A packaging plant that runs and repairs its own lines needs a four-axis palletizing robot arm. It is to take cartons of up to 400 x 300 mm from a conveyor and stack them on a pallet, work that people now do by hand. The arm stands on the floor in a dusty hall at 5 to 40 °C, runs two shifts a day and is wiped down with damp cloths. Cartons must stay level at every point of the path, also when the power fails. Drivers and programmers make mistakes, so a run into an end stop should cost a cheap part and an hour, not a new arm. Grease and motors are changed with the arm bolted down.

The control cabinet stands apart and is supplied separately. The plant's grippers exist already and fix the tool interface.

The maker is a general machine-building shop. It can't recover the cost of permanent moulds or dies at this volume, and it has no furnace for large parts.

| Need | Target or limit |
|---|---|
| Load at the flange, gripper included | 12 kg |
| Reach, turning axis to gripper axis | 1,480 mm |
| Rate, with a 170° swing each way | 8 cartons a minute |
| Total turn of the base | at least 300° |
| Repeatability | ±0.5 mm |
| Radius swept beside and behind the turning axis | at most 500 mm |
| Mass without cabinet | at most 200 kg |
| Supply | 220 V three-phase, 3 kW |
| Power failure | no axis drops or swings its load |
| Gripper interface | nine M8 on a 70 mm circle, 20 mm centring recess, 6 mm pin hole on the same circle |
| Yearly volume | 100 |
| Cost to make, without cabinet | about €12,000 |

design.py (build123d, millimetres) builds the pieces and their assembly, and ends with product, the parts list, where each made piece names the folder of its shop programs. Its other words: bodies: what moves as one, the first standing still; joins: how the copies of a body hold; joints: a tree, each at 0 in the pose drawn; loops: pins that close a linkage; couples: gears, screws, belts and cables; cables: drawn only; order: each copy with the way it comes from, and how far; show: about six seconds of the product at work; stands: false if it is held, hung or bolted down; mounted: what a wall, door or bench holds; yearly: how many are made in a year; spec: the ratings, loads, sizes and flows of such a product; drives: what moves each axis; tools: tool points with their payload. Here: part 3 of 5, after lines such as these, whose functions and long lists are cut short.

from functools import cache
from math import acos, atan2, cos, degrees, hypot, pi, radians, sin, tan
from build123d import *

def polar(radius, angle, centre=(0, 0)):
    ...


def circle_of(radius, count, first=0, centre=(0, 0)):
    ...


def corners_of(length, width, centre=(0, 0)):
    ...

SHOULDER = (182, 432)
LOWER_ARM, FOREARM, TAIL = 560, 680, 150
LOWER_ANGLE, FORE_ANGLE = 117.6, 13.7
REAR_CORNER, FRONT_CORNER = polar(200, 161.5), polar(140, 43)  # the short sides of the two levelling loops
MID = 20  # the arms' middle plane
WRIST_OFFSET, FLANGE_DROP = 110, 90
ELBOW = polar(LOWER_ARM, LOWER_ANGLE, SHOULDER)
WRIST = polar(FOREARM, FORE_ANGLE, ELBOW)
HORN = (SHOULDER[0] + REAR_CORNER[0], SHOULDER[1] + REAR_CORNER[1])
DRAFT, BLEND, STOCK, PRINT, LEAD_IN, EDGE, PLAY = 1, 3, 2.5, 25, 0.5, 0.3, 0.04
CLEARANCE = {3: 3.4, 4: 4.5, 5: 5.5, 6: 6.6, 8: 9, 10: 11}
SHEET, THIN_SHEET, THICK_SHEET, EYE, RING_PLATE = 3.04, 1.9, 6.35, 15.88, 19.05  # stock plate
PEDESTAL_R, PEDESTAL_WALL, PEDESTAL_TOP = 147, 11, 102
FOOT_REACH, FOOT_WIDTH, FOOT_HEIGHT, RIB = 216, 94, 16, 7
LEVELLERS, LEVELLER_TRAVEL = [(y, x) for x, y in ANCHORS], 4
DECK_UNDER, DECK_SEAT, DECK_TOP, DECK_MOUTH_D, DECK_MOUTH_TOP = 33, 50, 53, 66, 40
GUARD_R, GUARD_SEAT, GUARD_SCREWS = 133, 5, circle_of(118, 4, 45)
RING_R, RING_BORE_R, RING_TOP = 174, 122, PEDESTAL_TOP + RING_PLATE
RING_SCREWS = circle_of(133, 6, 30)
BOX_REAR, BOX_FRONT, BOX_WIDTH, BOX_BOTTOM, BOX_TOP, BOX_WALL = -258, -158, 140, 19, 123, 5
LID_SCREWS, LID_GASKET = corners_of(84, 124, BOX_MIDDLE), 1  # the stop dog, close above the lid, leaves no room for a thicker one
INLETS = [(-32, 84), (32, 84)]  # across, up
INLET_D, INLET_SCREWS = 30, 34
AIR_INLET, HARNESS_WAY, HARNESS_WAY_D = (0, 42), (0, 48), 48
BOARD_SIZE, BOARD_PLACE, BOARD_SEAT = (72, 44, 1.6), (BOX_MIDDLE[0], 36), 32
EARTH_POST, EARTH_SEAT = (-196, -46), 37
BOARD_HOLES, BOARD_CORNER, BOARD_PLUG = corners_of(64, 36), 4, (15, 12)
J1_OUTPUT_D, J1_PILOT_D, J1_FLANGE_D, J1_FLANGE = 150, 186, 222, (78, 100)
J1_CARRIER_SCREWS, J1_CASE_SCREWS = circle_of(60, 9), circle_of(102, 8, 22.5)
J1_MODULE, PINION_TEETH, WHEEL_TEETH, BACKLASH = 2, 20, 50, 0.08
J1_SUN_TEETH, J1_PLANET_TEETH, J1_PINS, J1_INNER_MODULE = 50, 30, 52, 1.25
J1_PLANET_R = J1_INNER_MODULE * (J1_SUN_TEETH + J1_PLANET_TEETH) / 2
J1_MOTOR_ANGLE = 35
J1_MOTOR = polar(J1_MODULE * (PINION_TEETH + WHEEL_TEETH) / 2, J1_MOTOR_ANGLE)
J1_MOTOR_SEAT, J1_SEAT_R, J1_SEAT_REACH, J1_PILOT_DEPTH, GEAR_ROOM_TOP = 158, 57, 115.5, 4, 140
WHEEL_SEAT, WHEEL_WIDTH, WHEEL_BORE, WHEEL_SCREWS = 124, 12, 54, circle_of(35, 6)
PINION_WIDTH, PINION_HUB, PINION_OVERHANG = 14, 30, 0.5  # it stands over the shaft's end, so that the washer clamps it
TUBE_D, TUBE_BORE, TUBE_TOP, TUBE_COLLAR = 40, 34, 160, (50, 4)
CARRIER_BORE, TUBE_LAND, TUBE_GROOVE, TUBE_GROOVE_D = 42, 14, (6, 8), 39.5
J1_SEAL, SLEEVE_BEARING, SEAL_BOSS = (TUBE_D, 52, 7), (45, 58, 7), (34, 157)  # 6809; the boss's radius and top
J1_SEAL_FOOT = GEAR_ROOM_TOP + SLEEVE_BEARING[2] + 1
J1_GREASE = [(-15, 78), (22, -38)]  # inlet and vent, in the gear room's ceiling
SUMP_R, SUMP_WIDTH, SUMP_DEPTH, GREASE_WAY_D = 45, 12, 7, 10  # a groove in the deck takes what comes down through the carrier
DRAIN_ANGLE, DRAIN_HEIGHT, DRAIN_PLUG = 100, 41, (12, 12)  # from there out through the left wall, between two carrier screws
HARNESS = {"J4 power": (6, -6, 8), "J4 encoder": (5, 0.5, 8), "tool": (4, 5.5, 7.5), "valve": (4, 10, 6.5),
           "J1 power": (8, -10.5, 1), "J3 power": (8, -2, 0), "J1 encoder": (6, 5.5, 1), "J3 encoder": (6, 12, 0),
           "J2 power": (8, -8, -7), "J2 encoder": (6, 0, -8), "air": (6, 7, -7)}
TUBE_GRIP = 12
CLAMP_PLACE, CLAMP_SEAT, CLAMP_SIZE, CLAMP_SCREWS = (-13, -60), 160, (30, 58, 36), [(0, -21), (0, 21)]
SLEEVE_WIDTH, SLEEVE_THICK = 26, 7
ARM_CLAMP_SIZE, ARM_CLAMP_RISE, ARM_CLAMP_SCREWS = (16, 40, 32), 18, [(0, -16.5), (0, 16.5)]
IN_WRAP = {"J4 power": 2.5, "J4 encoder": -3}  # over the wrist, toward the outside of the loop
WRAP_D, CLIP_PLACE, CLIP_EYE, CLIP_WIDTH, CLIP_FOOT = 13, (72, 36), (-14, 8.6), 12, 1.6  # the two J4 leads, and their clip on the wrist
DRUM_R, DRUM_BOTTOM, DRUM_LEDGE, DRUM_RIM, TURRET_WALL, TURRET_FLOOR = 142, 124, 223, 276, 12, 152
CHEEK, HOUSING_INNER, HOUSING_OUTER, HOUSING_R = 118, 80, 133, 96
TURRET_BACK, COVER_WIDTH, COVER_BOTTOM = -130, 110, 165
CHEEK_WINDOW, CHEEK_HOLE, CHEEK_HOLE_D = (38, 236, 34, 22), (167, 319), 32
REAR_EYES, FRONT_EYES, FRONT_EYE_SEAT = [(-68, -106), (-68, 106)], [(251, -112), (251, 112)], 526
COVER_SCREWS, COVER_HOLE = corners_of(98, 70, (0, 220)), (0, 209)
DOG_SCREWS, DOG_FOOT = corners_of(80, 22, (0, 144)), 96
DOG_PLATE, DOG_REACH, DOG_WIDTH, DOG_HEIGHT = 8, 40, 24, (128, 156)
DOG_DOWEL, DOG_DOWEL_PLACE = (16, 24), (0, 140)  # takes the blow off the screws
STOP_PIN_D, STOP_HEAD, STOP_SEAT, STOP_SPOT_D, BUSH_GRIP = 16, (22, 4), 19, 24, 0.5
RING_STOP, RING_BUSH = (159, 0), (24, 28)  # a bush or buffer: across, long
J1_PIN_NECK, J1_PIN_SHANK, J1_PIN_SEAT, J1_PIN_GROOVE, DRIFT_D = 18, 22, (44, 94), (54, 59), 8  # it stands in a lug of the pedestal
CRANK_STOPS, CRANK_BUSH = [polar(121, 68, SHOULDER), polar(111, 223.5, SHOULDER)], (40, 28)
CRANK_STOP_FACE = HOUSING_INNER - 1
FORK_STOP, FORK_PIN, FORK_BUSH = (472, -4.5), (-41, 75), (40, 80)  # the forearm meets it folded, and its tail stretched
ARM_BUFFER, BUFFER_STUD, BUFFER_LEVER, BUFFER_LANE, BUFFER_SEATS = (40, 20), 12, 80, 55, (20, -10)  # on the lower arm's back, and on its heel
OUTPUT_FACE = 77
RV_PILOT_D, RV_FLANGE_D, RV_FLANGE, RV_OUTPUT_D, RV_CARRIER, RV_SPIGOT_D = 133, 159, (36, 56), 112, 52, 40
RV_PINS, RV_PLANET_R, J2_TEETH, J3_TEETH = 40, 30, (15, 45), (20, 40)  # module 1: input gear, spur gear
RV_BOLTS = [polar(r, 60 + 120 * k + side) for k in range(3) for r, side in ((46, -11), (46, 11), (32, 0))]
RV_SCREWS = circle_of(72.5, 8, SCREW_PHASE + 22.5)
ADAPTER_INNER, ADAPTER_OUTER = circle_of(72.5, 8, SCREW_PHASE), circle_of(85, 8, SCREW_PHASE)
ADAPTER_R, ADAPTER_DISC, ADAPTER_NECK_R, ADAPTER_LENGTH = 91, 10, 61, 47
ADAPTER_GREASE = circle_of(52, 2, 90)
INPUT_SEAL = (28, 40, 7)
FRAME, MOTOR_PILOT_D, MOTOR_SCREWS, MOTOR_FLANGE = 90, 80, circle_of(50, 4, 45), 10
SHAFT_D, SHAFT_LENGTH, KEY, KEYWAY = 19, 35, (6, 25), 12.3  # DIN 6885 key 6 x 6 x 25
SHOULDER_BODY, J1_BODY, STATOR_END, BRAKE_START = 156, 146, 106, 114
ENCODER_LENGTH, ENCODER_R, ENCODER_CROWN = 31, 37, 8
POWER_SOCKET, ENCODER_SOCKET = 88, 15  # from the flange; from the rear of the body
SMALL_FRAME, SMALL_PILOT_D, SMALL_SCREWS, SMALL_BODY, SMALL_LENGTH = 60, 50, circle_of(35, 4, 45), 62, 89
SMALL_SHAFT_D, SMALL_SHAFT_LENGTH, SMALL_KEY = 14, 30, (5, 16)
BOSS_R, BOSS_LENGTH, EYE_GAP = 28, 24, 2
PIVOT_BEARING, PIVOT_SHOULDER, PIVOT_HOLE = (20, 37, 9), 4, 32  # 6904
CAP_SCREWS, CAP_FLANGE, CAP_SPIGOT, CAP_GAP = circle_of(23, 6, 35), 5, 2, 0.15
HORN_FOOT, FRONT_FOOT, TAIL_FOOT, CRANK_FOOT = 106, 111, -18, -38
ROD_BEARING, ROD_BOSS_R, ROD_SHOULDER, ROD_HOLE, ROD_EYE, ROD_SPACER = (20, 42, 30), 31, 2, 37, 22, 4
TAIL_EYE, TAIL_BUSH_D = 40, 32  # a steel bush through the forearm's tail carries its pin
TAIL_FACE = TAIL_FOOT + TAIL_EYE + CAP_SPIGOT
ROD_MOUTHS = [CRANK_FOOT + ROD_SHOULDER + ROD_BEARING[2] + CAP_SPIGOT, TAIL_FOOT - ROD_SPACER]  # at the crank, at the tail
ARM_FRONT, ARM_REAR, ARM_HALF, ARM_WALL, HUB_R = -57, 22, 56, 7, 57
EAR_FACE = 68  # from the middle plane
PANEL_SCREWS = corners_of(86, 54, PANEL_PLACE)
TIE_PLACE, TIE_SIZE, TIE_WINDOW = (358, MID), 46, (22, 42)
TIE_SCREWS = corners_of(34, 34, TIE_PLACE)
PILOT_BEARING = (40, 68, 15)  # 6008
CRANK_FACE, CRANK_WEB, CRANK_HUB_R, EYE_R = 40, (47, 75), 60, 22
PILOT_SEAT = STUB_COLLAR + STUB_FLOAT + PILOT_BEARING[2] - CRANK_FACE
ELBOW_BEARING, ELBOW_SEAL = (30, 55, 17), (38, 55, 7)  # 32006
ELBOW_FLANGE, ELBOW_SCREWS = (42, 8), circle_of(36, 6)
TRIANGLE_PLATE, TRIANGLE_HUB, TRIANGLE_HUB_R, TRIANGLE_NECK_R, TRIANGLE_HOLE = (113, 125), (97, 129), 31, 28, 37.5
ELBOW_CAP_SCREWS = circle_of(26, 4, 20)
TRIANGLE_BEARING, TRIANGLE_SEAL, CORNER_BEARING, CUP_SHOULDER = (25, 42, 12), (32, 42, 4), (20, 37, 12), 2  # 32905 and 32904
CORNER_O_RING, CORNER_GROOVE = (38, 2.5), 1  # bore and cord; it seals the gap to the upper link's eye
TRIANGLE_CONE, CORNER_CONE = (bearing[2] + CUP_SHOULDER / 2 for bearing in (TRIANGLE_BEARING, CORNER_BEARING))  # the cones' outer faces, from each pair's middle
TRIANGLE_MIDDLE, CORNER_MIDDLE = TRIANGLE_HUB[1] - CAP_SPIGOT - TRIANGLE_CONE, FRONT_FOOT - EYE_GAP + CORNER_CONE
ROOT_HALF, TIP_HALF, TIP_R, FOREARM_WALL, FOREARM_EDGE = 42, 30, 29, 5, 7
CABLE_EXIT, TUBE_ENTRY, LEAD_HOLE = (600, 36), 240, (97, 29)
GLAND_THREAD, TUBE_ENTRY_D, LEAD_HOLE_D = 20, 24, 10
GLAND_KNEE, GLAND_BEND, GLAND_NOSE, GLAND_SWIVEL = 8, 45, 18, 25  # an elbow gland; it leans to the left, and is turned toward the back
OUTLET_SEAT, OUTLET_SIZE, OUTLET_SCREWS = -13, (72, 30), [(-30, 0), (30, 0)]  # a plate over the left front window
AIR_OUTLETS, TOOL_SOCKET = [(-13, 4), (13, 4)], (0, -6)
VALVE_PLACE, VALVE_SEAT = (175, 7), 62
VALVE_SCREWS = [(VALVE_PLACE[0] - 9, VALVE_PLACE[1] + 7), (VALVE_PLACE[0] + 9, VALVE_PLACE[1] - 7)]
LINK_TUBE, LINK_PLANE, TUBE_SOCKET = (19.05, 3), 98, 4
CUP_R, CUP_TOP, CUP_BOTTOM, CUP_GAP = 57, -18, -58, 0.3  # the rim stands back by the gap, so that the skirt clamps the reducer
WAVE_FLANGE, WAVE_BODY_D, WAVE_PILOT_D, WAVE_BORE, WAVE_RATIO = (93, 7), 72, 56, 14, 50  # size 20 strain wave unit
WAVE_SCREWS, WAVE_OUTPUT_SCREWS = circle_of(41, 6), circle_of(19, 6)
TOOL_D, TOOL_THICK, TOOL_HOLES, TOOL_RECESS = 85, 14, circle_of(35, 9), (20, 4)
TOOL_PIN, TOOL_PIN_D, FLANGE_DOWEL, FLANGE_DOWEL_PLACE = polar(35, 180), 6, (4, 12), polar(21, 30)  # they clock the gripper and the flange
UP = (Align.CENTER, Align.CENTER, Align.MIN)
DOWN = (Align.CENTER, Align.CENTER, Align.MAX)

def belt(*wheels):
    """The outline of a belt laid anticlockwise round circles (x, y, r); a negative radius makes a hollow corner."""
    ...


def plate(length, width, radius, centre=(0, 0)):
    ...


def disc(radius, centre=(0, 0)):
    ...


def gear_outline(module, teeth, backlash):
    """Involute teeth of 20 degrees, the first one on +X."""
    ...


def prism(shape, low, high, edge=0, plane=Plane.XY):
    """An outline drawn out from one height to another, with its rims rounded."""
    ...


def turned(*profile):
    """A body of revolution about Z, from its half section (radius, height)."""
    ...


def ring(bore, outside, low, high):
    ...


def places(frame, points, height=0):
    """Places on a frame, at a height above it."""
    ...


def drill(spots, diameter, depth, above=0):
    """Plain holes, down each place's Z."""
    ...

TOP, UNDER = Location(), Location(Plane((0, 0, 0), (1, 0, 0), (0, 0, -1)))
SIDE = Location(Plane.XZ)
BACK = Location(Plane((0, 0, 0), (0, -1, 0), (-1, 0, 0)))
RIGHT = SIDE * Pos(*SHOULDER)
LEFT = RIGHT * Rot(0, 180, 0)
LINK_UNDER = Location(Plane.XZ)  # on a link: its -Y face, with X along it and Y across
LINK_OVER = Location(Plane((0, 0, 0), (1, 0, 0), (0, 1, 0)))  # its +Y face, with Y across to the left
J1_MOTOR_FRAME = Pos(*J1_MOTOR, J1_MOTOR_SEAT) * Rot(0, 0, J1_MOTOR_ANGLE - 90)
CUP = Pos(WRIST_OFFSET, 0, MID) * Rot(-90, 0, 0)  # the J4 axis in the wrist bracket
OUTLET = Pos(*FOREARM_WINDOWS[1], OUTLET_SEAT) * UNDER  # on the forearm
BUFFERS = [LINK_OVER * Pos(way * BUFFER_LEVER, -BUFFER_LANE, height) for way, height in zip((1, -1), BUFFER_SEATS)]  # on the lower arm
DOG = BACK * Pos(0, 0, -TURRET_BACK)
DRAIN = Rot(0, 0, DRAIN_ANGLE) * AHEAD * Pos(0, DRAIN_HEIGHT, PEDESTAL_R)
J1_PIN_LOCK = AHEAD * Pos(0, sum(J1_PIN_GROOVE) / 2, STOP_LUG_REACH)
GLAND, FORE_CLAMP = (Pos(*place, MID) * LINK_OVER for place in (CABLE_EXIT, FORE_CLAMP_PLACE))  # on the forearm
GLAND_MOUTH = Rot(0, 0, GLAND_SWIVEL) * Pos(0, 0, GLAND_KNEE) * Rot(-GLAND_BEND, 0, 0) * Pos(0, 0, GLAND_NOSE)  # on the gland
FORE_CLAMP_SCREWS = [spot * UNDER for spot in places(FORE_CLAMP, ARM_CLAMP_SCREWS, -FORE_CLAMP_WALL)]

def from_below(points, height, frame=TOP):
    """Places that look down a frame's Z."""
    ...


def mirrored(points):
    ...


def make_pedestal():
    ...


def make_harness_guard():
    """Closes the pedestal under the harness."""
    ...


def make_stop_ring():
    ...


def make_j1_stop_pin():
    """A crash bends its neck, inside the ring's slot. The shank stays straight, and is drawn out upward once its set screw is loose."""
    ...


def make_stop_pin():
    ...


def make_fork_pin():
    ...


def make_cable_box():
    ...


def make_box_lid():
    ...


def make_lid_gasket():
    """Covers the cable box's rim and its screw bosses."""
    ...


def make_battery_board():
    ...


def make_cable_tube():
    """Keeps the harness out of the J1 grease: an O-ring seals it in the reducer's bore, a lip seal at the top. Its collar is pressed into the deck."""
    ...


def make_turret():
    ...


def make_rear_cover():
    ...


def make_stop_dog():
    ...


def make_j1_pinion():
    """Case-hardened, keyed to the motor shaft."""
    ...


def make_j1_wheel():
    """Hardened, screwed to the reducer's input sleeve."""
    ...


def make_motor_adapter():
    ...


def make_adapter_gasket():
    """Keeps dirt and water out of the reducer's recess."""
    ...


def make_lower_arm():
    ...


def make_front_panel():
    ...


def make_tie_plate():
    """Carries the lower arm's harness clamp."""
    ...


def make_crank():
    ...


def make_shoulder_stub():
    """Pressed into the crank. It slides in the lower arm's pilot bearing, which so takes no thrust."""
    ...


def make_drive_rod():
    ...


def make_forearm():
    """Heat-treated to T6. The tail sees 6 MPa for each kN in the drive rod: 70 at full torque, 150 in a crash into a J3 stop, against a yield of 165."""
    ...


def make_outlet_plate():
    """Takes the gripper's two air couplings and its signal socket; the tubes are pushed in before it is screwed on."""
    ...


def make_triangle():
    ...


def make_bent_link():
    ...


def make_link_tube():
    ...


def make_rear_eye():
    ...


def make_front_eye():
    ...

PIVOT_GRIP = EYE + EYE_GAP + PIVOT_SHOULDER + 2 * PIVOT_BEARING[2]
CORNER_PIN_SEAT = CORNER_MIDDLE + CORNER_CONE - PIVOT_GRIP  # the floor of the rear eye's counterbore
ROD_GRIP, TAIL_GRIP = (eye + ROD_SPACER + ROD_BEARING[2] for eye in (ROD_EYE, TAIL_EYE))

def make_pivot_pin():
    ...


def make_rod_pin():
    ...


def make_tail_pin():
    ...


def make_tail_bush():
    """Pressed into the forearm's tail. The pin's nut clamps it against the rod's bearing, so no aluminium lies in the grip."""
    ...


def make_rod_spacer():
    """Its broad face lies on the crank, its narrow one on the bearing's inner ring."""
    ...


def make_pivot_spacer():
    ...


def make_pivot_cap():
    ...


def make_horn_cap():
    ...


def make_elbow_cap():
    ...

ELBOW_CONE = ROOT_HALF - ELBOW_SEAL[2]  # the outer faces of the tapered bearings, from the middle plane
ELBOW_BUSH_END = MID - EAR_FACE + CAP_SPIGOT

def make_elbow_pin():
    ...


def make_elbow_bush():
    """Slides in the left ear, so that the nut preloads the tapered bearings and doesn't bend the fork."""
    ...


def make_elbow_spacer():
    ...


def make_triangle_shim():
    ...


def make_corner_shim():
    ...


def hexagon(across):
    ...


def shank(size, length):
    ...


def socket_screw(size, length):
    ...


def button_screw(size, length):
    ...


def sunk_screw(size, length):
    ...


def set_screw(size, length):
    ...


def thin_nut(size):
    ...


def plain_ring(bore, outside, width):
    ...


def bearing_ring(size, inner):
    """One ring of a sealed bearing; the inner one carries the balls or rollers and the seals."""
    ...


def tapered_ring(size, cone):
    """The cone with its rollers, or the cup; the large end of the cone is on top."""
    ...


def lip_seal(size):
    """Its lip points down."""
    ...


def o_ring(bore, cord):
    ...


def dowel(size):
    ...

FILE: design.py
def key_outline(key):
    with BuildSketch(mode=Mode.PRIVATE) as sketch:
        SlotOverall(key[1], key[0], rotation=90)
    return sketch.sketch


@cache
def parallel_key(key):
    with BuildPart() as part:
        add(prism(key_outline(key), 0, key[0], plane=Plane.YZ))
    return part.part


def key_place(shaft_d, shaft_length, key):
    return Pos(shaft_d / 2 - key[0] / 2 - 0.5, 0, key[1] / 2 + 2 - shaft_length)


def frame_outline(side, notch, grooves=()):
    """A servo's square section, with its corners let in for the screws."""
    with BuildSketch(mode=Mode.PRIVATE) as sketch:
        Rectangle(side, side)
        with PolarLocations(0, 4):
            add(plate(2 * notch, 2 * notch, notch / 3, (side / 2, side / 2)), mode=Mode.SUBTRACT)
            for y in grooves:
                add(plate(3, 4, 1, (side / 2, y)), mode=Mode.SUBTRACT)
    return sketch.sketch


def servo_sockets(body):
    """The shoulders of the power and encoder sockets, which point down."""
    return [Pos(0, -reach, along) * Rot(90, 0, 0) for reach, along in ((FRAME / 2 + 13, POWER_SOCKET), (ENCODER_R + 1, body + ENCODER_SOCKET))]


ENCODER_SCREWS = circle_of(31, 4, 60)


@cache
def servo_case(body, crown):
    with BuildPart() as case:
        extrude(plate(FRAME, FRAME, 9), MOTOR_FLANGE)
        Cylinder(MOTOR_PILOT_D / 2 - 0.01, 3, align=DOWN)
        add(prism(frame_outline(FRAME - 1, 16, (-15, 15)), MOTOR_FLANGE, body))
        for low, high in ((STATOR_END, BRAKE_START), (BRAKE_START + 1, body - 9), (body - 8, body)):  # bearing shield, brake and end shield
            add(prism(frame_outline(FRAME, 16), low, high))
        end = body + ENCODER_LENGTH
        flutes = [prism(disc(6, polar(ENCODER_R + 3, angle)), body, end) for angle in (0, 30, 90, 120, 180, 210)]
        add(turned((0, body), (ENCODER_R, body), (ENCODER_R, end, 2), (0, end)) - flutes)
        if crown:
            add(turned((0, end), (27, end), (26, end + crown, 2), (0, end + crown)))
        for socket in servo_sockets(body):
            add(socket * prism(plate(26, 26, 3), -16, 0))
            add(socket * prism(disc(10), 0, 10))
        drill(places(TOP, MOTOR_SCREWS, MOTOR_FLANGE), CLEARANCE[6], MOTOR_FLANGE)
        drill(places(TOP, ENCODER_SCREWS, body + ENCODER_LENGTH), 3, 10)
        add(turned((0, -3), (12.05, -3), (12.05, 16), (32, 16), (32, body - 8), (7.55, body - 8), (7.55, body + 2), (20, body + 2), (20, body + 20), (0, body + 20)), mode=Mode.SUBTRACT)
    return case.part


@cache
def servo_rotor(body):
    with BuildPart() as rotor:
        add(turned((0, -SHAFT_LENGTH), (SHAFT_D / 2 - 0.5, -SHAFT_LENGTH), (SHAFT_D / 2 - 0.01, 0.5 - SHAFT_LENGTH), (SHAFT_D / 2 - 0.01, -4), (12, -4), (12, 20), (19.5, 20), (19.5, STATOR_END),
                   (7.5, STATOR_END), (7.5, body + 8), (4, body + 8), (4, body + 16), (0, body + 16)))
        add(key_place(SHAFT_D, SHAFT_LENGTH, KEY) * parallel_key(KEY), mode=Mode.SUBTRACT)
        drill([Pos(0, 0, -SHAFT_LENGTH) * UNDER], 6, 18)
    return rotor.part


@cache
def servo_plug():
    """An angled plug; the cable leaves along -Y."""
    with BuildPart() as plug:
        add(turned((10, 0), (13.5, 0), (13.5, 16), (12, 17), (12, 57, 6), (0, 57), (0, 10.5), (10, 10.5)))
        add(Pos(0, 0, 45) * Rot(90, 0, 0) * turned((0, 0), (8.5, 0), (8.5, 16), (10, 16), (10, 26), (7, 29), (0, 29)))
    return plug.part


@cache
def dust_cap():
    with BuildPart() as cap:
        add(turned((0, 0), (12.5, 0, 1.5), (12.5, -12), (10.5, -12), (10.5, -2), (0, -2)))
    return cap.part


SMALL_SOCKETS = [Pos(0, 0, height) * BACK * Rot(0, 0, -20) for height in (50, 78)]  # their plugs point down and to the left


@cache
def small_servo_case():
    with BuildPart() as case:
        extrude(plate(SMALL_FRAME, SMALL_FRAME, 5), 6)
        Cylinder(SMALL_PILOT_D / 2 - 0.01, 3, align=DOWN)
        add(prism(frame_outline(SMALL_FRAME, 10, (-10, 10)), 6, SMALL_BODY))
        add(prism(plate(56, 56, 22), SMALL_BODY, SMALL_LENGTH, edge=2))
        for socket in SMALL_SOCKETS:
            add(socket * prism(disc(5), 24, 35))
        drill(places(TOP, SMALL_SCREWS, 6), CLEARANCE[4], 6)
        for corner in circle_of(29, 4, 45):  # the encoder cover's screws, each in its flute
            drill([Pos(*corner, SMALL_LENGTH)], 7, SMALL_LENGTH - SMALL_BODY - 6)
            add(prism(disc(2.5, corner), SMALL_BODY, SMALL_BODY + 8.5))
        add(turned((0, -3), (8.55, -3), (8.55, 10), (23, 10), (23, 54), (5.05, 54), (5.05, 64), (20, 64), (20, 82), (0, 82)), mode=Mode.SUBTRACT)
    return case.part


SMALL_PLUG_TAIL = Pos(0, 0, 40) * Rot(80, 0, 0)


@cache
def small_plug():
    """An angled plug, so that the J4 motor can be changed without drawing its cables."""
    with BuildPart() as plug:
        add(turned((5, 31), (6.5, 31), (6.5, 46, 3), (0, 46), (0, 35.2), (5, 35.2)))
        add(SMALL_PLUG_TAIL * turned((0, 0), (4.2, 0), (4.2, 12), (3.5, 14), (0, 14)))
    return plug.part


@cache
def small_servo_rotor():
    r = SMALL_SHAFT_D / 2 - 0.01
    with BuildPart() as rotor:
        add(turned((0, -SMALL_SHAFT_LENGTH), (r - 0.5, -SMALL_SHAFT_LENGTH), (r, 0.5 - SMALL_SHAFT_LENGTH), (r, -4), (8.5, -4), (8.5, 12), (14, 12), (14, 52), (5, 52), (5, 70), (4, 70), (4, 78), (0, 78)))
        add(key_place(SMALL_SHAFT_D, SMALL_SHAFT_LENGTH, SMALL_KEY) * parallel_key(SMALL_KEY), mode=Mode.SUBTRACT)
        drill([Pos(0, 0, -SMALL_SHAFT_LENGTH) * UNDER], 5, 14)
    return rotor.part


@cache
def shoulder_case():
    pilot, flange, (low, high) = RV_PILOT_D / 2 - 0.02, RV_FLANGE_D / 2, RV_FLANGE
    with BuildPart() as case:
        add(turned((RV_OUTPUT_D / 2 + 0.05, 4), (pilot - 1, 4), (pilot, 5), (pilot, low), (flange, low), (flange, high), (pilot, high), (pilot, high + 1), (65.3, high + 1), (65.3, high + 3.1),
                   (pilot, high + 3.1), (pilot, high + 4.5), (RV_OUTPUT_D / 2 + 0.05, high + 4.5), (RV_OUTPUT_D / 2 + 0.05, 40), (52.05, 36), (52.05, 18), (RV_OUTPUT_D / 2 + 0.05, 14)))
        drill(places(TOP, RV_SCREWS + ADAPTER_INNER, high), CLEARANCE[6], high - low)
        drill(places(TOP, RV_SCREWS, high), 10.5, 6.5)
    return case.part


@cache
def shoulder_carrier():
    r, spigot = RV_OUTPUT_D / 2, RV_SPIGOT_D / 2 - 0.02
    with BuildPart() as carrier:
        add(turned((7, -4), (spigot - 0.5, -4), (spigot, -3.5), (spigot, 0), (r, 0), (r, 13.9), (52, 17.9), (52, 36.1), (r, 40.1), (r, RV_CARRIER), (7, RV_CARRIER), (7, 8), (0, 8), (0, -4)))
        drill(places(TOP, RV_BOLTS, RV_CARRIER), CLEARANCE[8], RV_CARRIER)
        drill(places(TOP, circle_of(RV_PLANET_R, 3), RV_CARRIER), 14.1, 44)
    return carrier.part


@cache
def spur_gear(module, teeth):
    """A reducer's spur gear with its circlip, on its eccentric shaft; stands on the gear's underside."""
    with BuildPart() as gear:
        extrude(gear_outline(module, teeth, 0.12), 7)
        add(ring(22, module * teeth - 9, 6, 7), mode=Mode.SUBTRACT)
        add(turned((0, -30), (7, -30), (7, 7), (8.5, 7), (8.5, 8), (6, 8), (6, 9.5), (0, 9.5)))
    return gear.part

INPUT_TIP, INPUT_BORE = RV_CARRIER + 0.1, ADAPTER_LENGTH + RV_FLANGE[1] - SHAFT_LENGTH  # the second is where the motor shaft ends


@cache
def input_gear(teeth):
    with BuildPart() as gear:
        add(prism(gear_outline(1, teeth, 0.12), INPUT_TIP, RV_CARRIER + 10))
        add(turned((0, RV_CARRIER + 10), (INPUT_SEAL[0] / 2 - 2, RV_CARRIER + 10), (INPUT_SEAL[0] / 2, RV_CARRIER + 15), (INPUT_SEAL[0] / 2, INPUT_BORE + 30), (0, INPUT_BORE + 30)))
        drill([Pos(0, 0, INPUT_BORE + 30)], SHAFT_D, 30)
        drill([Pos(0, 0, INPUT_BORE)], CLEARANCE[6], 20)
        with Locations((0, 0, INPUT_BORE)):
            Box(KEYWAY, KEY[0], 30, align=(Align.MIN, Align.CENTER, Align.MIN), mode=Mode.SUBTRACT)
    return gear.part


J1_CARRIER_TOP = 106


@cache
def j1_case():
    pilot, flange, bore, (low, high) = J1_PILOT_D / 2 - 0.02, J1_FLANGE_D / 2, J1_OUTPUT_D / 2 + 0.05, J1_FLANGE
    with BuildPart() as case:
        add(turned((bore, DECK_TOP + 2), (91, DECK_TOP + 2), (92, DECK_TOP + 3), (92, low), (flange, low), (flange, high), (pilot, high), (pilot, high + 3), (91.8, high + 3), (91.8, high + 5.1),
                   (pilot, high + 5.1), (pilot, high + 10), (bore, high + 10), (bore, 96), (71.05, 92), (71.05, 76), (bore, 72)))
        drill(places(TOP, J1_CASE_SCREWS, high), CLEARANCE[10], high - low)
    return case.part


@cache
def j1_carrier():
    r, bore = J1_OUTPUT_D / 2 - 0.02, CARRIER_BORE / 2
    with BuildPart() as carrier:
        add(turned((bore, DECK_SEAT + 2), (bore + 0.6, DECK_SEAT), (r - 0.5, DECK_SEAT), (r, DECK_SEAT + 0.5), (r, 71.9), (71, 75.9), (71, 92.1), (r, 96.1), (r, J1_CARRIER_TOP), (28.05, J1_CARRIER_TOP), (28.05, 98.1), (33.05, 98.1), (33.05, 85.9), (bore, 85.9)))
        drill(from_below(J1_CARRIER_SCREWS, DECK_SEAT), 10, 21)
        drill(places(TOP, circle_of(J1_PLANET_R, 3), J1_CARRIER_TOP), 14.1, 30)
        drill(places(TOP, circle_of(SUMP_R, 3, 60), J1_CARRIER_TOP), GREASE_WAY_D, J1_CARRIER_TOP - DECK_SEAT)
    return carrier.part


@cache
def j1_sleeve():
    spigot, journal, top = WHEEL_BORE / 2 - 0.02, SLEEVE_BEARING[0] / 2, GEAR_ROOM_TOP + SLEEVE_BEARING[2]
    with BuildPart() as sleeve:
        add(prism(gear_outline(J1_INNER_MODULE, J1_SUN_TEETH, 0.12), J1_CARRIER_TOP + 0.5, J1_CARRIER_TOP + 9))
        add(turned((0, 86), (33, 86), (33, 98), (28, 98), (28, WHEEL_SEAT - 7), (41, WHEEL_SEAT - 7), (41, WHEEL_SEAT), (spigot, WHEEL_SEAT), (spigot, WHEEL_SEAT + 8),
                   (journal, WHEEL_SEAT + 8), (journal, top - LEAD_IN), (journal - LEAD_IN, top), (0, top)))
        drill([Pos(0, 0, top)], TUBE_D + 1.5, top)
        drill(places(TOP, WHEEL_SCREWS, WHEEL_SEAT), 5, 7)
    return sleeve.part


WAVE_OUTPUT = TOOL_THICK - FLANGE_DROP
WAVE_SEAT = CUP_BOTTOM + WAVE_FLANGE[1]


@cache
def wave_case():
    body, flange, pilot = WAVE_BODY_D / 2, WAVE_FLANGE[0] / 2, WAVE_PILOT_D / 2 - 0.02
    with BuildPart() as case:
        add(turned((27.05, WAVE_OUTPUT + 2), (body, WAVE_OUTPUT + 2), (body, CUP_BOTTOM), (flange, CUP_BOTTOM), (flange, WAVE_SEAT), (pilot, WAVE_SEAT), (pilot, WAVE_SEAT + 10),
                   (25.05, WAVE_SEAT + 10), (25.05, WAVE_OUTPUT + 13), (27.05, WAVE_OUTPUT + 13)))
        drill(places(TOP, WAVE_SCREWS, WAVE_SEAT), CLEARANCE[5], WAVE_FLANGE[1])
    return case.part


@cache
def wave_output():
    with BuildPart() as output:
        add(turned((0, WAVE_OUTPUT + 4), (WAVE_BORE / 2, WAVE_OUTPUT + 4), (WAVE_BORE / 2, WAVE_OUTPUT), (27, WAVE_OUTPUT), (27, WAVE_OUTPUT + 12.9), (25, WAVE_OUTPUT + 12.9), (25, WAVE_SEAT + 9), (24.2, WAVE_SEAT + 9),
                   (24.2, WAVE_OUTPUT + 15), (0, WAVE_OUTPUT + 15)))
        drill(from_below(WAVE_OUTPUT_SCREWS, WAVE_OUTPUT), 6, 12)
        drill(from_below([FLANGE_DOWEL_PLACE], WAVE_OUTPUT), FLANGE_DOWEL[0], FLANGE_DOWEL[1] / 2)
    return output.part


@cache
def wave_generator():
    with BuildPart() as generator:
        add(turned((SMALL_SHAFT_D / 2, WAVE_SEAT + 2), (24.1, WAVE_SEAT + 2), (24.1, WAVE_SEAT + 9), (13, WAVE_SEAT + 9), (13, CUP_TOP - 4), (SMALL_SHAFT_D / 2, CUP_TOP - 4)))
        with Locations((0, 0, WAVE_SEAT)):
            Box(SMALL_SHAFT_D / 2 + 2.3, SMALL_KEY[0], 30, align=(Align.MIN, Align.CENTER, Align.MIN), mode=Mode.SUBTRACT)
    return generator.part


@cache
def stop_bush(size, pin_d=STOP_PIN_D):
    r, bore, length = size[0] / 2, (pin_d - BUSH_GRIP) / 2, size[1]
    with BuildPart() as bush:
        add(turned((bore, 0), (r, 0, 1), (r, length, 1), (bore, length)))
    return bush.part


@cache
def arm_buffer():
    with BuildPart() as buffer:
        add(turned(*shank(8, BUFFER_STUD), (4, 0), (ARM_BUFFER[0] / 2, 0), (ARM_BUFFER[0] / 2, ARM_BUFFER[1], 3), (0, ARM_BUFFER[1])))
    return buffer.part


@cache
def lifting_eye():
    with BuildPart() as eye:
        add(turned(*shank(8, 15), (4, 0), (8, 0), (8, 3), (5, 5), (0, 5)))
        with Locations(Pos(0, 0, 17) * Rot(90, 0, 0)):
            Torus(13.15, 3.15)
    return eye.part


@cache
def grommet(hole, length):
    """A rubber liner, pushed down into its hole."""
    r, bore = hole / 2 + 0.1, hole / 2 - 2
    with BuildPart() as liner:
        add(turned((bore, -length), (r - 0.6, -length), (r, 1 - length), (r, 0), (r + 1.4, 0), (r + 1.4, 1.5), (bore, 1.5)))
    return liner.part


@cache
def tube_liner():
    """Keeps the harness off the cable tube's rim."""
    r = TUBE_BORE / 2
    with BuildPart() as liner:
        add(turned((r - 1, -10), (r - LEAD_IN, -10), (r, -9), (r, 0), (r + 2, 0), (r + 2, 3), (r - 1, 3, 2.5)))
    return liner.part


def harness_holes(face, depth):
    """A hole for each line, in a face that looks back."""
    for d, side, up in HARNESS.values():
        drill([face * Pos(-side, up)], d, depth)


@cache
def harness_seal():
    """Its four screws swell the rubber against the bore and round each line."""
    r = HARNESS_WAY_D / 2 + 0.1
    with BuildPart() as seal:
        add(turned((0, -20), (r - 0.6, -20), (r, -19), (r, 0), (0, 0)))
        with PolarLocations(19.5, 4, 45):
            Cylinder(3.5, 4, align=UP)
        harness_holes(TOP, 20)
    return seal.part


@cache
def harness_clamp():
    length, width, height = CLAMP_SIZE
    with BuildPart() as clamp:
        extrude(plate(length, width, 3), height)
        harness_holes(BACK * Pos(0, height / 2, length / 2), length)
        drill(places(TOP, CLAMP_SCREWS, height), CLEARANCE[6], height)
    return clamp.part


@cache
def tube_clamp():
    """Grips each line in the cable tube's foot, so that no twist goes on under the deck."""
    r = TUBE_BORE / 2 + 0.1
    with BuildPart() as clamp:
        add(turned((0, -TUBE_GRIP), (r - 0.6, -TUBE_GRIP), (r, 1 - TUBE_GRIP), (r, 0), (r + 2, 0), (r + 2, 3), (r - 1, 3), (r - 1.5, -2), (0, -2)))
        harness_holes(TOP, TUBE_GRIP)
    return clamp.part


@cache
def arm_clamp():
    length, width, height = ARM_CLAMP_SIZE
    with BuildPart() as clamp:
        extrude(plate(length, width, 3), height)
        with BuildSketch(Plane.YZ), Locations((0, ARM_CLAMP_RISE)):
            SlotOverall(SLEEVE_WIDTH, SLEEVE_THICK)
        extrude(amount=length / 2, both=True, mode=Mode.SUBTRACT)
        drill(from_below(ARM_CLAMP_SCREWS, 0), CLEARANCE[4], ARM_CLAMP_RISE)
        drill(from_below(ARM_CLAMP_SCREWS, 0), 4, height)
    return clamp.part


@cache
def wrist_gland():
    """Its lock nut sets the way that it leans; the cap nut squeezes the insert on both leads."""
    r, stub, grip = GLAND_THREAD / 2, 8, 9
    with BuildPart() as gland:
        with BuildLine() as middle:
            FilletPolyline((0, 0, -stub), (0, 0, GLAND_KNEE), (GLAND_MOUTH * Pos(0, 0, -grip)).position, radius=r + 1)
        with BuildSketch(Plane.XY.offset(-stub)):
            Circle(r)
            Circle(r - 3, mode=Mode.SUBTRACT)
        sweep(path=middle.line)
        add(prism(hexagon(24) - disc(r - 1), 0, 3))
        add([GLAND_MOUTH * prism(hexagon(22), -grip, -3.5), GLAND_MOUTH * turned((0, -grip), (r, -grip), (r, 0, 3), (0, 0))])
        for line, side in IN_WRAP.items():
            drill([GLAND_MOUTH * Pos(-side, 0)], HARNESS[line][0] - 0.1, grip)
    return gland.part


@cache
def wrist_clip():
    with BuildPart() as clip:
        add(prism(belt((0, 0, 5), (CLIP_EYE[0] + 2, 0, 5)), 0, CLIP_FOOT))
        add(prism(disc(WRAP_D / 2 + 2, CLIP_EYE) - disc(WRAP_D / 2, CLIP_EYE), -CLIP_WIDTH / 2, CLIP_WIDTH / 2, plane=Plane.XZ))
        drill([Pos(0, 0, CLIP_FOOT)], CLEARANCE[4], CLIP_FOOT)
    return clip.part


@cache
def earth_lug():
    with BuildPart() as lug:
        add(prism(belt((0, 0, 5), (-10, 0, 2)), 0, 0.8))
        add(prism(disc(2.4, (0, 2.4)), -18, -9, plane=Plane.YZ))
        drill([Pos(0, 0, 1)], 5.3, 2)
    return lug.part


@cache
def box_socket():
    with BuildPart() as socket:
        extrude(plate(44, 44, 4), 3)
        add(turned((0, -16), (14.5, -16), (14.5, 3), (15, 3), (15, 18), (0, 18)))
        drill(places(TOP, corners_of(INLET_SCREWS, INLET_SCREWS), 3), CLEARANCE[4], 3)
    return socket.part


@cache
def box_plug():
    with BuildPart() as plug:
        add(turned((15, 7), (19, 7), (19, 14), (18, 15), (19, 16), (19, 25), (16, 27), (16, 42), (17.5, 42), (17.5, 52), (12, 56), (0, 56), (0, 18.2), (15, 18.2)))
        add(prism(plate(12, 42, 3), 44, 52))
    return plug.part


@cache
def air_coupling():
    with BuildPart() as coupling:
        extrude(hexagon(16), 5)
        add(turned((0, -9), (6, -9), (6, 12), (4.5, 12), (4.5, 13), (6, 13), (6, 14), (0, 14)))
        drill([Pos(0, 0, 14)], 6, 23)
    return coupling.part


@cache
def tool_socket():
    with BuildPart() as socket:
        extrude(hexagon(11), 3)
        add(turned((0, -9), (4, -9), (4, 0), (5, 0), (5, 11), (0, 11)))
        drill([Pos(0, 0, 11)], 7, 6)
    return socket.part


VALVE_PORTS = [(-9, 26), (9, 26), (0, -25)]  # A, B and the supply


@cache
def valve_body():
    with BuildPart() as valve:
        add(prism(plate(52, 25, 2), 0, 17))
        for x, length in ((-23, 6), (0, 39), (23, 6)):  # pilot block, spool housing and end cover
            add(prism(plate(length, 27, 2, (x, 0)), 0, 18, edge=1))
        add(prism(plate(27, 23, 3, (-38, 0)), 1, 21, edge=1))
        add(prism(disc(7, (0, 11)), -58, -51, edge=1, plane=Plane.YZ))  # the coil's nut
        for x, y in VALVE_PORTS:
            add(prism(disc(5, (x, 9)), min(-y, 0), max(-y, 0), plane=Plane.XZ))
        for x in (-15, 15):
            add(prism(disc(3.5, (x, 9)), 0, 27, plane=Plane.XZ))
        drill(places(Pos(-VALVE_PLACE[0], -VALVE_PLACE[1]), VALVE_SCREWS, 18), CLEARANCE[3], 18)
    return valve.part


@cache
def valve_plug():
    with BuildPart() as plug:
        add(prism(plate(26, 19, 2, (-40, 21)), 1, 20, edge=1))
        add(prism(disc(5, (22, 10)), -60, -52, plane=Plane.YZ))
    return plug.part


# Where things stand

ARM = RIGHT * Rot(0, 0, LOWER_ANGLE)
CRANK = LEFT * Rot(0, 0, -FORE_ANGLE)
ROD = SIDE * Pos(*polar(-TAIL, FORE_ANGLE, SHOULDER)) * Rot(0, 0, LOWER_ANGLE)
BENT = SIDE * Pos(*HORN) * Rot(0, 0, LOWER_ANGLE)
TRIANGLE = SIDE * Pos(*ELBOW)
FORE = TRIANGLE * Rot(0, 0, FORE_ANGLE)
LINK = TRIANGLE * Pos(*FRONT_CORNER) * Rot(0, 0, FORE_ANGLE)
HAND = SIDE * Pos(*WRIST)
J4 = HAND * CUP
ARM_TOP = ARM * Pos(LOWER_ARM, 0)
TIP = FORE * Pos(FOREARM, 0)
LINK_END = LINK * Pos(FOREARM, 0)
VALVE = FORE * Pos(*VALVE_PLACE, VALVE_SEAT)
BOARD = Pos(*BOARD_PLACE, BOARD_SEAT)
EARTH = Pos(*EARTH_POST, EARTH_SEAT)

# Horn, rear corner, front corner
PIVOTS = [SIDE * Pos(*HORN, HORN_FOOT), TRIANGLE * Pos(*REAR_CORNER, HORN_FOOT), TRIANGLE * Pos(*FRONT_CORNER, FRONT_FOOT)]
PIVOT_BEARINGS = [pivot * Pos(0, 0, PIVOT_SHOULDER + k * PIVOT_BEARING[2]) for pivot in PIVOTS[:2] for k in (0, 1)]
PIVOT_PINS = [pivot * Pos(0, 0, -EYE_GAP - EYE) for pivot in PIVOTS[:2]] + [TRIANGLE * Pos(*FRONT_CORNER, CORNER_PIN_SEAT)]
TRIANGLE_SIDES = [TRIANGLE * Pos(0, 0, TRIANGLE_MIDDLE) * side for side in (TOP, UNDER)]
CORNER_SIDES = [TRIANGLE * Pos(*FRONT_CORNER, CORNER_MIDDLE) * side for side in (TOP, UNDER)]
PIVOT_CAPS = [*[foot * Pos(0, 0, BOSS_LENGTH) for foot in PIVOTS], FORE * Pos(-TAIL, 0, TAIL_FACE)]
ROD_PIVOTS = [CRANK * Pos(TAIL, 0, CRANK_FACE) * UNDER, FORE * Pos(-TAIL, 0, TAIL_FOOT) * UNDER]  # on the faces of crank and tail
ROD_CAP = ROD * Pos(0, 0, ROD_MOUTHS[0])
ELBOW_CAPS = [TRIANGLE * Pos(0, 0, TRIANGLE_HUB[1]), ARM_TOP * Pos(0, 0, MID - EAR_FACE) * UNDER]
ELBOW_SIDES = [FORE * Pos(0, 0, MID), FORE * Pos(0, 0, MID) * UNDER]
WRIST_SIDES = [TIP * Pos(0, 0, MID), TIP * Pos(0, 0, MID) * UNDER]

REDUCERS = [side * Pos(0, 0, OUTPUT_FACE) for side in (RIGHT, LEFT)]
CARRIERS = [link * Pos(0, 0, OUTPUT_FACE) for link in (ARM, CRANK)]
ADAPTERS = [reducer * Pos(0, 0, RV_FLANGE[1]) for reducer in REDUCERS]
MOTORS = [adapter * Pos(0, 0, ADAPTER_LENGTH) for adapter in ADAPTERS]
ROTORS = [carrier * Pos(0, 0, RV_FLANGE[1] + ADAPTER_LENGTH) for carrier in CARRIERS]
J1_SERVO_CASE = J1_MOTOR_FRAME * Rot(0, 0, 90)
SERVOS = [(MOTORS[0], SHOULDER_BODY), (MOTORS[1], SHOULDER_BODY), (J1_SERVO_CASE, J1_BODY)]
SERVO_PLUGS = [motor * socket * Rot(0, 0, turn) for (motor, body), turn in zip(SERVOS, (0, 0, -20)) for socket in servo_sockets(body)]
DUST_CAPS = [Pos((plug * Pos(0, 14.5, 64)).position) for plug in SERVO_PLUGS[:4]]
SMALL_MOTOR = J4 * Pos(0, 0, CUP_TOP)
STOPS = places(SIDE, CRANK_STOPS, -CRANK_STOP_FACE - STOP_SEAT)
CLAMP = Pos(*CLAMP_PLACE, CLAMP_SEAT)
BOX_SOCKETS = places(BACK, INLETS[::-1], -BOX_REAR)
CHEEK_GROMMETS = from_below([CHEEK_HOLE], CHEEK - TURRET_WALL, SIDE) + places(SIDE, [CHEEK_HOLE], TURRET_WALL - CHEEK)
TIE_PLATE = ARM * LINK_OVER * Pos(*mirrored([TIE_PLACE])[0], ARM_REAR - 1)
ARM_CLAMPS = [TIE_PLATE * UNDER, FORE * FORE_CLAMP]
FOREARM_GROMMETS = [FORE * Pos(*LEAD_HOLE, MID + ROOT_HALF - 1.5), FORE * LINK_UNDER * Pos(TUBE_ENTRY, MID, 16.5)]
AIR_COUPLINGS = places(BACK, [AIR_INLET], -BOX_REAR) + places(FORE * OUTLET, AIR_OUTLETS, THICK_SHEET)


def meshing(distance, angle, sun_teeth, teeth):
    """The place of a gear that meshes with one whose first tooth is on +X."""
    return Pos(*polar(distance, angle)) * Rot(0, 0, angle + 180 + (180 + angle * sun_teeth) / teeth)


J1_ROTOR = Pos(0, 0, J1_MOTOR_SEAT) * meshing(hypot(*J1_MOTOR), J1_MOTOR_ANGLE, WHEEL_TEETH, PINION_TEETH)
PINION = J1_ROTOR * Pos(0, 0, -SHAFT_LENGTH - PINION_OVERHANG)
J1_GEARS = [Pos(0, 0, J1_CARRIER_TOP + 1) * meshing(J1_PLANET_R, angle, J1_SUN_TEETH, J1_PLANET_TEETH) for angle in (0, 120, 240)]
J2_GEARS, J3_GEARS = ([carrier * Pos(0, 0, RV_CARRIER + 1) * meshing(RV_PLANET_R, angle, *teeth) for angle in (0, 120, 240)] for carrier, teeth in zip(CARRIERS, (J2_TEETH, J3_TEETH)))


def raised(spots, height):
    return [spot * Pos(0, 0, height) for spot in spots]


def patterns(frames, points, height=0):
    return [spot for frame in frames for spot in places(frame, points, height)]


def copies(spots, piece):
    return [spot * piece for spot in spots]


if __name__ == "__main__":
    assembly = Compound(children=[
        TOP * make_pedestal(),  # Pedestal-1
        *copies(places(TOP, LEVELLERS, FOOT_HEIGHT + LEVELLER_TRAVEL), socket_screw(12, 20)),  # Levelling screw
        Pos(0, 0, PEDESTAL_TOP) * make_stop_ring(),  # Stop ring-1
        *copies(places(TOP, RING_SCREWS, RING_TOP - 0.1), sunk_screw(8, 30)),  # Ring screw
        Pos(*RING_STOP) * make_j1_stop_pin(),  # J1 stop pin-1
        J1_PIN_LOCK * Pos(0, 0, -PLAY / 2) * set_screw(4, 8),  # Stop pin screw-1
        Pos(*RING_STOP, RING_TOP) * stop_bush(RING_BUSH, J1_PIN_NECK),  # Ring buffer-1
        DRAIN * Pos(0, 0, -1) * set_screw(*DRAIN_PLUG),  # Drain plug-1
        *copies(STOPS, make_stop_pin()),  # Stop pin
        *copies(raised(STOPS, STOP_SEAT), stop_bush(CRANK_BUSH)),  # Crank buffer
        Pos(0, 0, GUARD_SEAT - THIN_SHEET) * make_harness_guard(),  # Harness guard-1
        *copies(from_below(GUARD_SCREWS, GUARD_SEAT - THIN_SHEET), button_screw(4, 12)),  # Guard screw
        TOP * make_cable_box(),  # Cable box-1
        *copies(places(BACK, INLETS, BOX_WALL - BOX_FRONT), socket_screw(8, 16)),  # Box screw
        Pos(0, 0, BOX_TOP) * make_lid_gasket(),  # Lid gasket-1
        Pos(0, 0, BOX_TOP + LID_GASKET) * make_box_lid(),  # Box lid-1
        *copies(places(TOP, LID_SCREWS, BOX_TOP + LID_GASKET + SHEET), socket_screw(4, 12)),  # Lid screw
        BOARD * make_battery_board(),  # Battery board-1
        *copies(places(BOARD, BOARD_HOLES, BOARD_SIZE[2]), socket_screw(3, 8)),  # Board screw
        EARTH * earth_lug(),  # Earth lug-1
        EARTH * Pos(0, 0, 0.8) * plain_ring(5.3, 10, 0.6),  # Earth washer-1
        EARTH * Pos(0, 0, 1.4) * socket_screw(5, 10),  # Earth screw-1
        BACK * Pos(*HARNESS_WAY, BOX_WALL + 2 - BOX_FRONT) * harness_seal(),  # Harness seal-1
        BOX_SOCKETS[0] * box_socket(),  # Power socket-1
        BOX_SOCKETS[1] * box_socket(),  # Signal socket-1
        *copies(patterns(BOX_SOCKETS, corners_of(INLET_SCREWS, INLET_SCREWS), 3), button_screw(4, 8)),  # Socket screw
        BOX_SOCKETS[0] * box_plug(),  # Power plug-1
        BOX_SOCKETS[1] * box_plug(),  # Signal plug-1
        *copies(AIR_COUPLINGS, air_coupling()),  # Air coupling
        Pos(0, 0, DECK_SEAT) * make_cable_tube(),  # Cable tube-1
        Pos(0, 0, DECK_SEAT + sum(TUBE_GROOVE) / 2) * o_ring(TUBE_GROOVE_D, 1.5),  # Tube O-ring-1
        Pos(0, 0, TUBE_TOP) * tube_liner(),  # Tube liner-1
        Pos(0, 0, DECK_SEAT - TUBE_COLLAR[1]) * UNDER * Rot(0, 0, 90) * tube_clamp(),  # Tube clamp-1

        TOP * j1_case(),  # J1 reducer case-1
        TOP * j1_carrier(),  # J1 reducer carrier-1
        TOP * j1_sleeve(),  # J1 input sleeve-1
        *copies(J1_GEARS, spur_gear(J1_INNER_MODULE, J1_PLANET_TEETH)),  # J1 spur gear
        Pos(0, 0, J1_FLANGE[1] + 4.05) * o_ring(183.4, 1.5),  # J1 O-ring-1
        *copies(from_below(J1_CARRIER_SCREWS, DECK_UNDER), socket_screw(10, 35)),  # J1 carrier screw
        *copies(from_below(J1_CASE_SCREWS, J1_FLANGE[0]), socket_screw(10, 40)),  # J1 case screw
        Pos(0, 0, WHEEL_SEAT) * make_j1_wheel(),  # J1 wheel-1
        *copies(places(TOP, WHEEL_SCREWS, WHEEL_SEAT + WHEEL_WIDTH - 5.5), socket_screw(5, 12)),  # Wheel screw
        Pos(0, 0, GEAR_ROOM_TOP) * bearing_ring(SLEEVE_BEARING, True),  # Sleeve bearing inner ring-1
        Pos(0, 0, GEAR_ROOM_TOP) * bearing_ring(SLEEVE_BEARING, False),  # Sleeve bearing outer ring-1
        Pos(0, 0, J1_SEAL_FOOT) * lip_seal(J1_SEAL),  # J1 lip seal-1
        PINION * make_j1_pinion(),  # J1 pinion-1
        PINION * UNDER * plain_ring(6.6, 22, 2),  # Pinion washer-1
        PINION * Pos(0, 0, -2) * UNDER * button_screw(6, 16),  # Pinion screw-1
        J1_SERVO_CASE * servo_case(J1_BODY, 0),  # J1 servo case-1
        J1_MOTOR_FRAME * Pos(0, 0, 18) * plain_ring(40, 64, 90),  # J1 servo stator-1
        J1_MOTOR_FRAME * Pos(0, 0, BRAKE_START) * plain_ring(15.1, 64, J1_BODY - 8 - BRAKE_START),  # J1 servo brake-1
        J1_MOTOR_FRAME * Pos(0, 0, J1_BODY + 9) * plain_ring(8.1, 40, 11),  # J1 servo encoder-1
        J1_ROTOR * servo_rotor(J1_BODY),  # J1 servo rotor-1

        TOP * make_turret(),  # Turret-1
        BACK * Pos(0, 0, -TURRET_BACK) * make_rear_cover(),  # Rear cover-1
        *copies(places(BACK, COVER_SCREWS, SHEET - TURRET_BACK), button_screw(4, 8)),  # Cover screw
        DOG * make_stop_dog(),  # Stop dog-1
        DOG * Pos(*DOG_DOWEL_PLACE, -DOG_DOWEL[1] / 2 - 1) * dowel(DOG_DOWEL),  # Dog dowel-1
        *copies(places(DOG, DOG_SCREWS, DOG_PLATE - 3.5), button_screw(6, 16)),  # Dog screw, thread lock
        *copies([spot * Rot(0, 0, turn) for spot, turn in zip(places(TOP, REAR_EYES, DRUM_RIM) + places(TOP, FRONT_EYES, FRONT_EYE_SEAT), (-20, -5, 20, 0))], lifting_eye()),  # Lifting eye
        *copies(patterns(ADAPTERS, ADAPTER_GREASE, ADAPTER_LENGTH), set_screw(6, 8)),  # Grease plug
        *copies(places(TOP, J1_GREASE, TURRET_FLOOR - 0.1), sunk_screw(6, 12)),  # J1 grease plug
        CLAMP * harness_clamp(),  # Harness clamp-1
        *copies(places(CLAMP, CLAMP_SCREWS, CLAMP_SIZE[2]), socket_screw(6, 45)),  # Clamp screw
        *copies(CHEEK_GROMMETS, grommet(CHEEK_HOLE_D, 10)),  # Cheek grommet

        *copies(REDUCERS, shoulder_case()),  # Shoulder reducer case
        *copies(CARRIERS, shoulder_carrier()),  # Shoulder reducer carrier
        *copies(J2_GEARS, spur_gear(1, J2_TEETH[1])),  # J2 spur gear
        *copies(J3_GEARS, spur_gear(1, J3_TEETH[1])),  # J3 spur gear
        CARRIERS[0] * input_gear(J2_TEETH[0]),  # J2 input gear-1
        CARRIERS[1] * input_gear(J3_TEETH[0]),  # J3 input gear-1
        *copies([spot * UNDER for spot in raised(CARRIERS, INPUT_TIP)], socket_screw(6, 30)),  # Input gear screw
        *copies(raised(ADAPTERS, 2.05), o_ring(130.4, 1.5)),  # Shoulder O-ring
        *copies(patterns(REDUCERS, RV_SCREWS, RV_FLANGE[1] - 6.5), socket_screw(6, 25)),  # Reducer screw
        *copies(patterns(CARRIERS, RV_BOLTS, RV_CARRIER), socket_screw(8, 70)),  # Output screw
        *copies(ADAPTERS, make_motor_adapter()),  # Motor adapter
        *copies(ADAPTERS, make_adapter_gasket()),  # Adapter gasket
        *copies(patterns(ADAPTERS, ADAPTER_INNER, ADAPTER_DISC), button_screw(6, 45)),  # Inner adapter screw
        *copies(patterns(ADAPTERS, ADAPTER_OUTER, ADAPTER_DISC), button_screw(5, 20)),  # Outer adapter screw
        *copies(raised(MOTORS, -11), lip_seal(INPUT_SEAL)),  # Input lip seal
        *copies(MOTORS, servo_case(SHOULDER_BODY, ENCODER_CROWN)),  # Shoulder servo case
        *copies(raised(MOTORS, 18), plain_ring(40, 64, 90)),  # Shoulder servo stator
        *copies(raised(MOTORS, BRAKE_START), plain_ring(15.1, 64, SHOULDER_BODY - 8 - BRAKE_START)),  # Shoulder servo brake
        *copies(raised(MOTORS, SHOULDER_BODY + 9), plain_ring(8.1, 40, 11)),  # Shoulder servo encoder
        *copies(ROTORS, servo_rotor(SHOULDER_BODY)),  # Shoulder servo rotor
        *copies([rotor * key_place(SHAFT_D, SHAFT_LENGTH, KEY) for rotor in (*ROTORS, J1_ROTOR)], parallel_key(KEY)),  # Servo key
        *copies(patterns([motor for motor, _ in SERVOS], MOTOR_SCREWS, MOTOR_FLANGE), socket_screw(6, 20)),  # Servo screw
        *copies(patterns([motor * Pos(0, 0, body) for motor, body in SERVOS], ENCODER_SCREWS, ENCODER_LENGTH), socket_screw(3, 8)),  # Encoder cover screw
        *copies(SERVO_PLUGS, servo_plug()),  # Servo plug
        *copies(DUST_CAPS, dust_cap()),  # Dust cap

        ARM * make_lower_arm(),  # Lower arm-1
        ARM * LINK_UNDER * Pos(0, 0, -ARM_FRONT - 1) * make_front_panel(),  # Front panel-1
        *copies(places(ARM * LINK_UNDER, PANEL_SCREWS, THIN_SHEET - ARM_FRONT - 1), button_screw(3, 8)),  # Panel screw
        TIE_PLATE * make_tie_plate(),  # Tie plate-1
        *copies(ARM_CLAMPS, arm_clamp()),  # Arm clamp
        *copies(places(TIE_PLATE, ARM_CLAMP_SCREWS, SHEET), button_screw(4, 30)),  # Arm clamp screw
        *copies([FORE * spot for spot in raised(FORE_CLAMP_SCREWS, -0.1)], sunk_screw(4, 35)),  # Forearm clamp screw

        *copies(places(ARM * LINK_OVER, mirrored(TIE_SCREWS), ARM_REAR - 1 + SHEET), socket_screw(4, 10)),  # Tie screw
        *copies([ARM * spot for spot in BUFFERS], arm_buffer()),  # Arm buffer
        ARM * Pos(*FORK_STOP, FORK_PIN[0]) * make_fork_pin(),  # Fork pin-1
        ARM * Pos(*FORK_STOP, MID - FORK_BUSH[1] / 2) * stop_bush(FORK_BUSH),  # Fork buffer-1
        CRANK * make_crank(),  # Crank-1
        CRANK * Pos(0, 0, CRANK_FACE) * UNDER * make_shoulder_stub(),  # Shoulder stub-1
        ARM * Pos(0, 0, PILOT_SEAT) * UNDER * bearing_ring(PILOT_BEARING, True),  # Pilot bearing inner ring-1
        ARM * Pos(0, 0, PILOT_SEAT) * UNDER * bearing_ring(PILOT_BEARING, False),  # Pilot bearing outer ring-1
        ROD * make_drive_rod(),  # Drive rod-1
        ROD_PIVOTS[0] * Pos(0, 0, -ROD_EYE) * make_rod_pin(),  # Rod pin-1
        ROD_PIVOTS[0] * make_rod_spacer(),  # Rod spacer-1
        ROD_PIVOTS[1] * Pos(0, 0, -TAIL_EYE) * make_tail_pin(),  # Tail pin-1
        ROD_PIVOTS[1] * UNDER * make_tail_bush(),  # Tail bush-1
        *copies(raised(ROD_PIVOTS, ROD_SPACER), bearing_ring(ROD_BEARING, True)),  # Rod bearing inner ring
        *copies(raised(ROD_PIVOTS, ROD_SPACER), bearing_ring(ROD_BEARING, False)),  # Rod bearing outer ring
        *copies(raised(ROD_PIVOTS, ROD_GRIP - ROD_EYE), thin_nut(16)),  # Rod nut
        BENT * Pos(0, 0, HORN_FOOT - EYE_GAP - EYE) * make_bent_link(),  # Bent link-1

        FORE * make_forearm(),  # Forearm-1
        *copies(raised(ELBOW_SIDES, ELBOW_CONE - ELBOW_BEARING[2]), tapered_ring(ELBOW_BEARING, True)),  # Elbow bearing cone
        *copies(raised(ELBOW_SIDES, ELBOW_CONE - ELBOW_BEARING[2]), tapered_ring(ELBOW_BEARING, False)),  # Elbow bearing cup
        *copies(raised(ELBOW_SIDES, ELBOW_CONE), lip_seal(ELBOW_SEAL)),  # Elbow lip seal
        ELBOW_SIDES[0] * make_elbow_spacer(),  # Elbow spacer-1
        ARM_TOP * make_elbow_pin(),  # Elbow pin-1
        *copies(places(ARM_TOP, ELBOW_SCREWS, MID + EAR_FACE + ELBOW_FLANGE[1]), socket_screw(5, 20)),  # Elbow pin screw
        ARM_TOP * Pos(0, 0, ELBOW_BUSH_END) * make_elbow_bush(),  # Elbow bush-1
        *copies(raised(ELBOW_CAPS, -CAP_SPIGOT), plain_ring(17, 30, 3)),  # Elbow washer
        *copies(raised(ELBOW_CAPS, 3 - CAP_SPIGOT), thin_nut(16)),  # Elbow nut
        *copies([*ELBOW_CAPS, ROD_CAP], make_elbow_cap()),  # Elbow cap
        *copies(patterns([*ELBOW_CAPS, ROD_CAP], ELBOW_CAP_SCREWS, CAP_FLANGE), button_screw(4, 12)),  # Elbow cap screw
        TRIANGLE * make_triangle(),  # Triangle-1
        *copies(raised(TRIANGLE_SIDES, CUP_SHOULDER / 2), tapered_ring(TRIANGLE_BEARING, True)),  # Triangle bearing cone
        *copies(raised(TRIANGLE_SIDES, CUP_SHOULDER / 2), tapered_ring(TRIANGLE_BEARING, False)),  # Triangle bearing cup
        TRIANGLE_SIDES[0] * make_triangle_shim(),  # Triangle shim-1
        TRIANGLE_SIDES[1] * Pos(0, 0, TRIANGLE_CONE) * lip_seal(TRIANGLE_SEAL),  # Triangle lip seal-1
        *copies(raised(CORNER_SIDES, CUP_SHOULDER / 2), tapered_ring(CORNER_BEARING, True)),  # Corner bearing cone
        *copies(raised(CORNER_SIDES, CUP_SHOULDER / 2), tapered_ring(CORNER_BEARING, False)),  # Corner bearing cup
        CORNER_SIDES[0] * make_corner_shim(),  # Corner shim-1
        PIVOTS[2] * Pos(0, 0, -EYE_GAP / 2) * o_ring(*CORNER_O_RING),  # Corner O-ring-1
        VALVE * valve_body(),  # Solenoid valve-1
        VALVE * valve_plug(),  # Valve plug-1
        *copies(places(FORE, VALVE_SCREWS, VALVE_SEAT + 18), socket_screw(3, 25)),  # Valve screw
        FORE * OUTLET * make_outlet_plate(),  # Outlet plate-1
        *copies(places(FORE * OUTLET, OUTLET_SCREWS, THICK_SHEET), button_screw(4, 12)),  # Outlet screw
        FORE * OUTLET * Pos(*TOOL_SOCKET, THICK_SHEET) * tool_socket(),  # Tool socket-1
        FORE * GLAND * wrist_gland(),  # Wrist cable gland-1
        FOREARM_GROMMETS[0] * grommet(LEAD_HOLE_D, 8),  # Valve lead grommet-1
        FOREARM_GROMMETS[1] * grommet(TUBE_ENTRY_D, 8),  # Air tube grommet-1

        *copies(PIVOT_PINS, make_pivot_pin()),  # Pivot pin
        *copies(raised(PIVOTS[:2], -EYE_GAP), make_pivot_spacer()),  # Pivot spacer
        *copies(PIVOT_BEARINGS, bearing_ring(PIVOT_BEARING, True)),  # Pivot bearing inner ring
        *copies(PIVOT_BEARINGS, bearing_ring(PIVOT_BEARING, False)),  # Pivot bearing outer ring
        *copies(raised(PIVOT_PINS, PIVOT_GRIP), thin_nut(16)),  # Pivot nut
        PIVOT_CAPS[0] * make_horn_cap(),  # Horn cap-1
        PIVOT_CAPS[0] * Pos(0, 0, 13) * button_screw(4, 5),  # Horn plug-1
        *copies(PIVOT_CAPS[1:], make_pivot_cap()),  # Pivot cap
        *copies(patterns(PIVOT_CAPS, CAP_SCREWS, CAP_FLANGE), button_screw(4, 12)),  # Cap screw

        LINK * Pos(0, 0, LINK_PLANE) * Rot(0, 90, 0) * make_link_tube(),  # Link tube-1
        LINK * make_rear_eye(),  # Rear eye-1
        LINK_END * make_front_eye(),  # Front eye-1
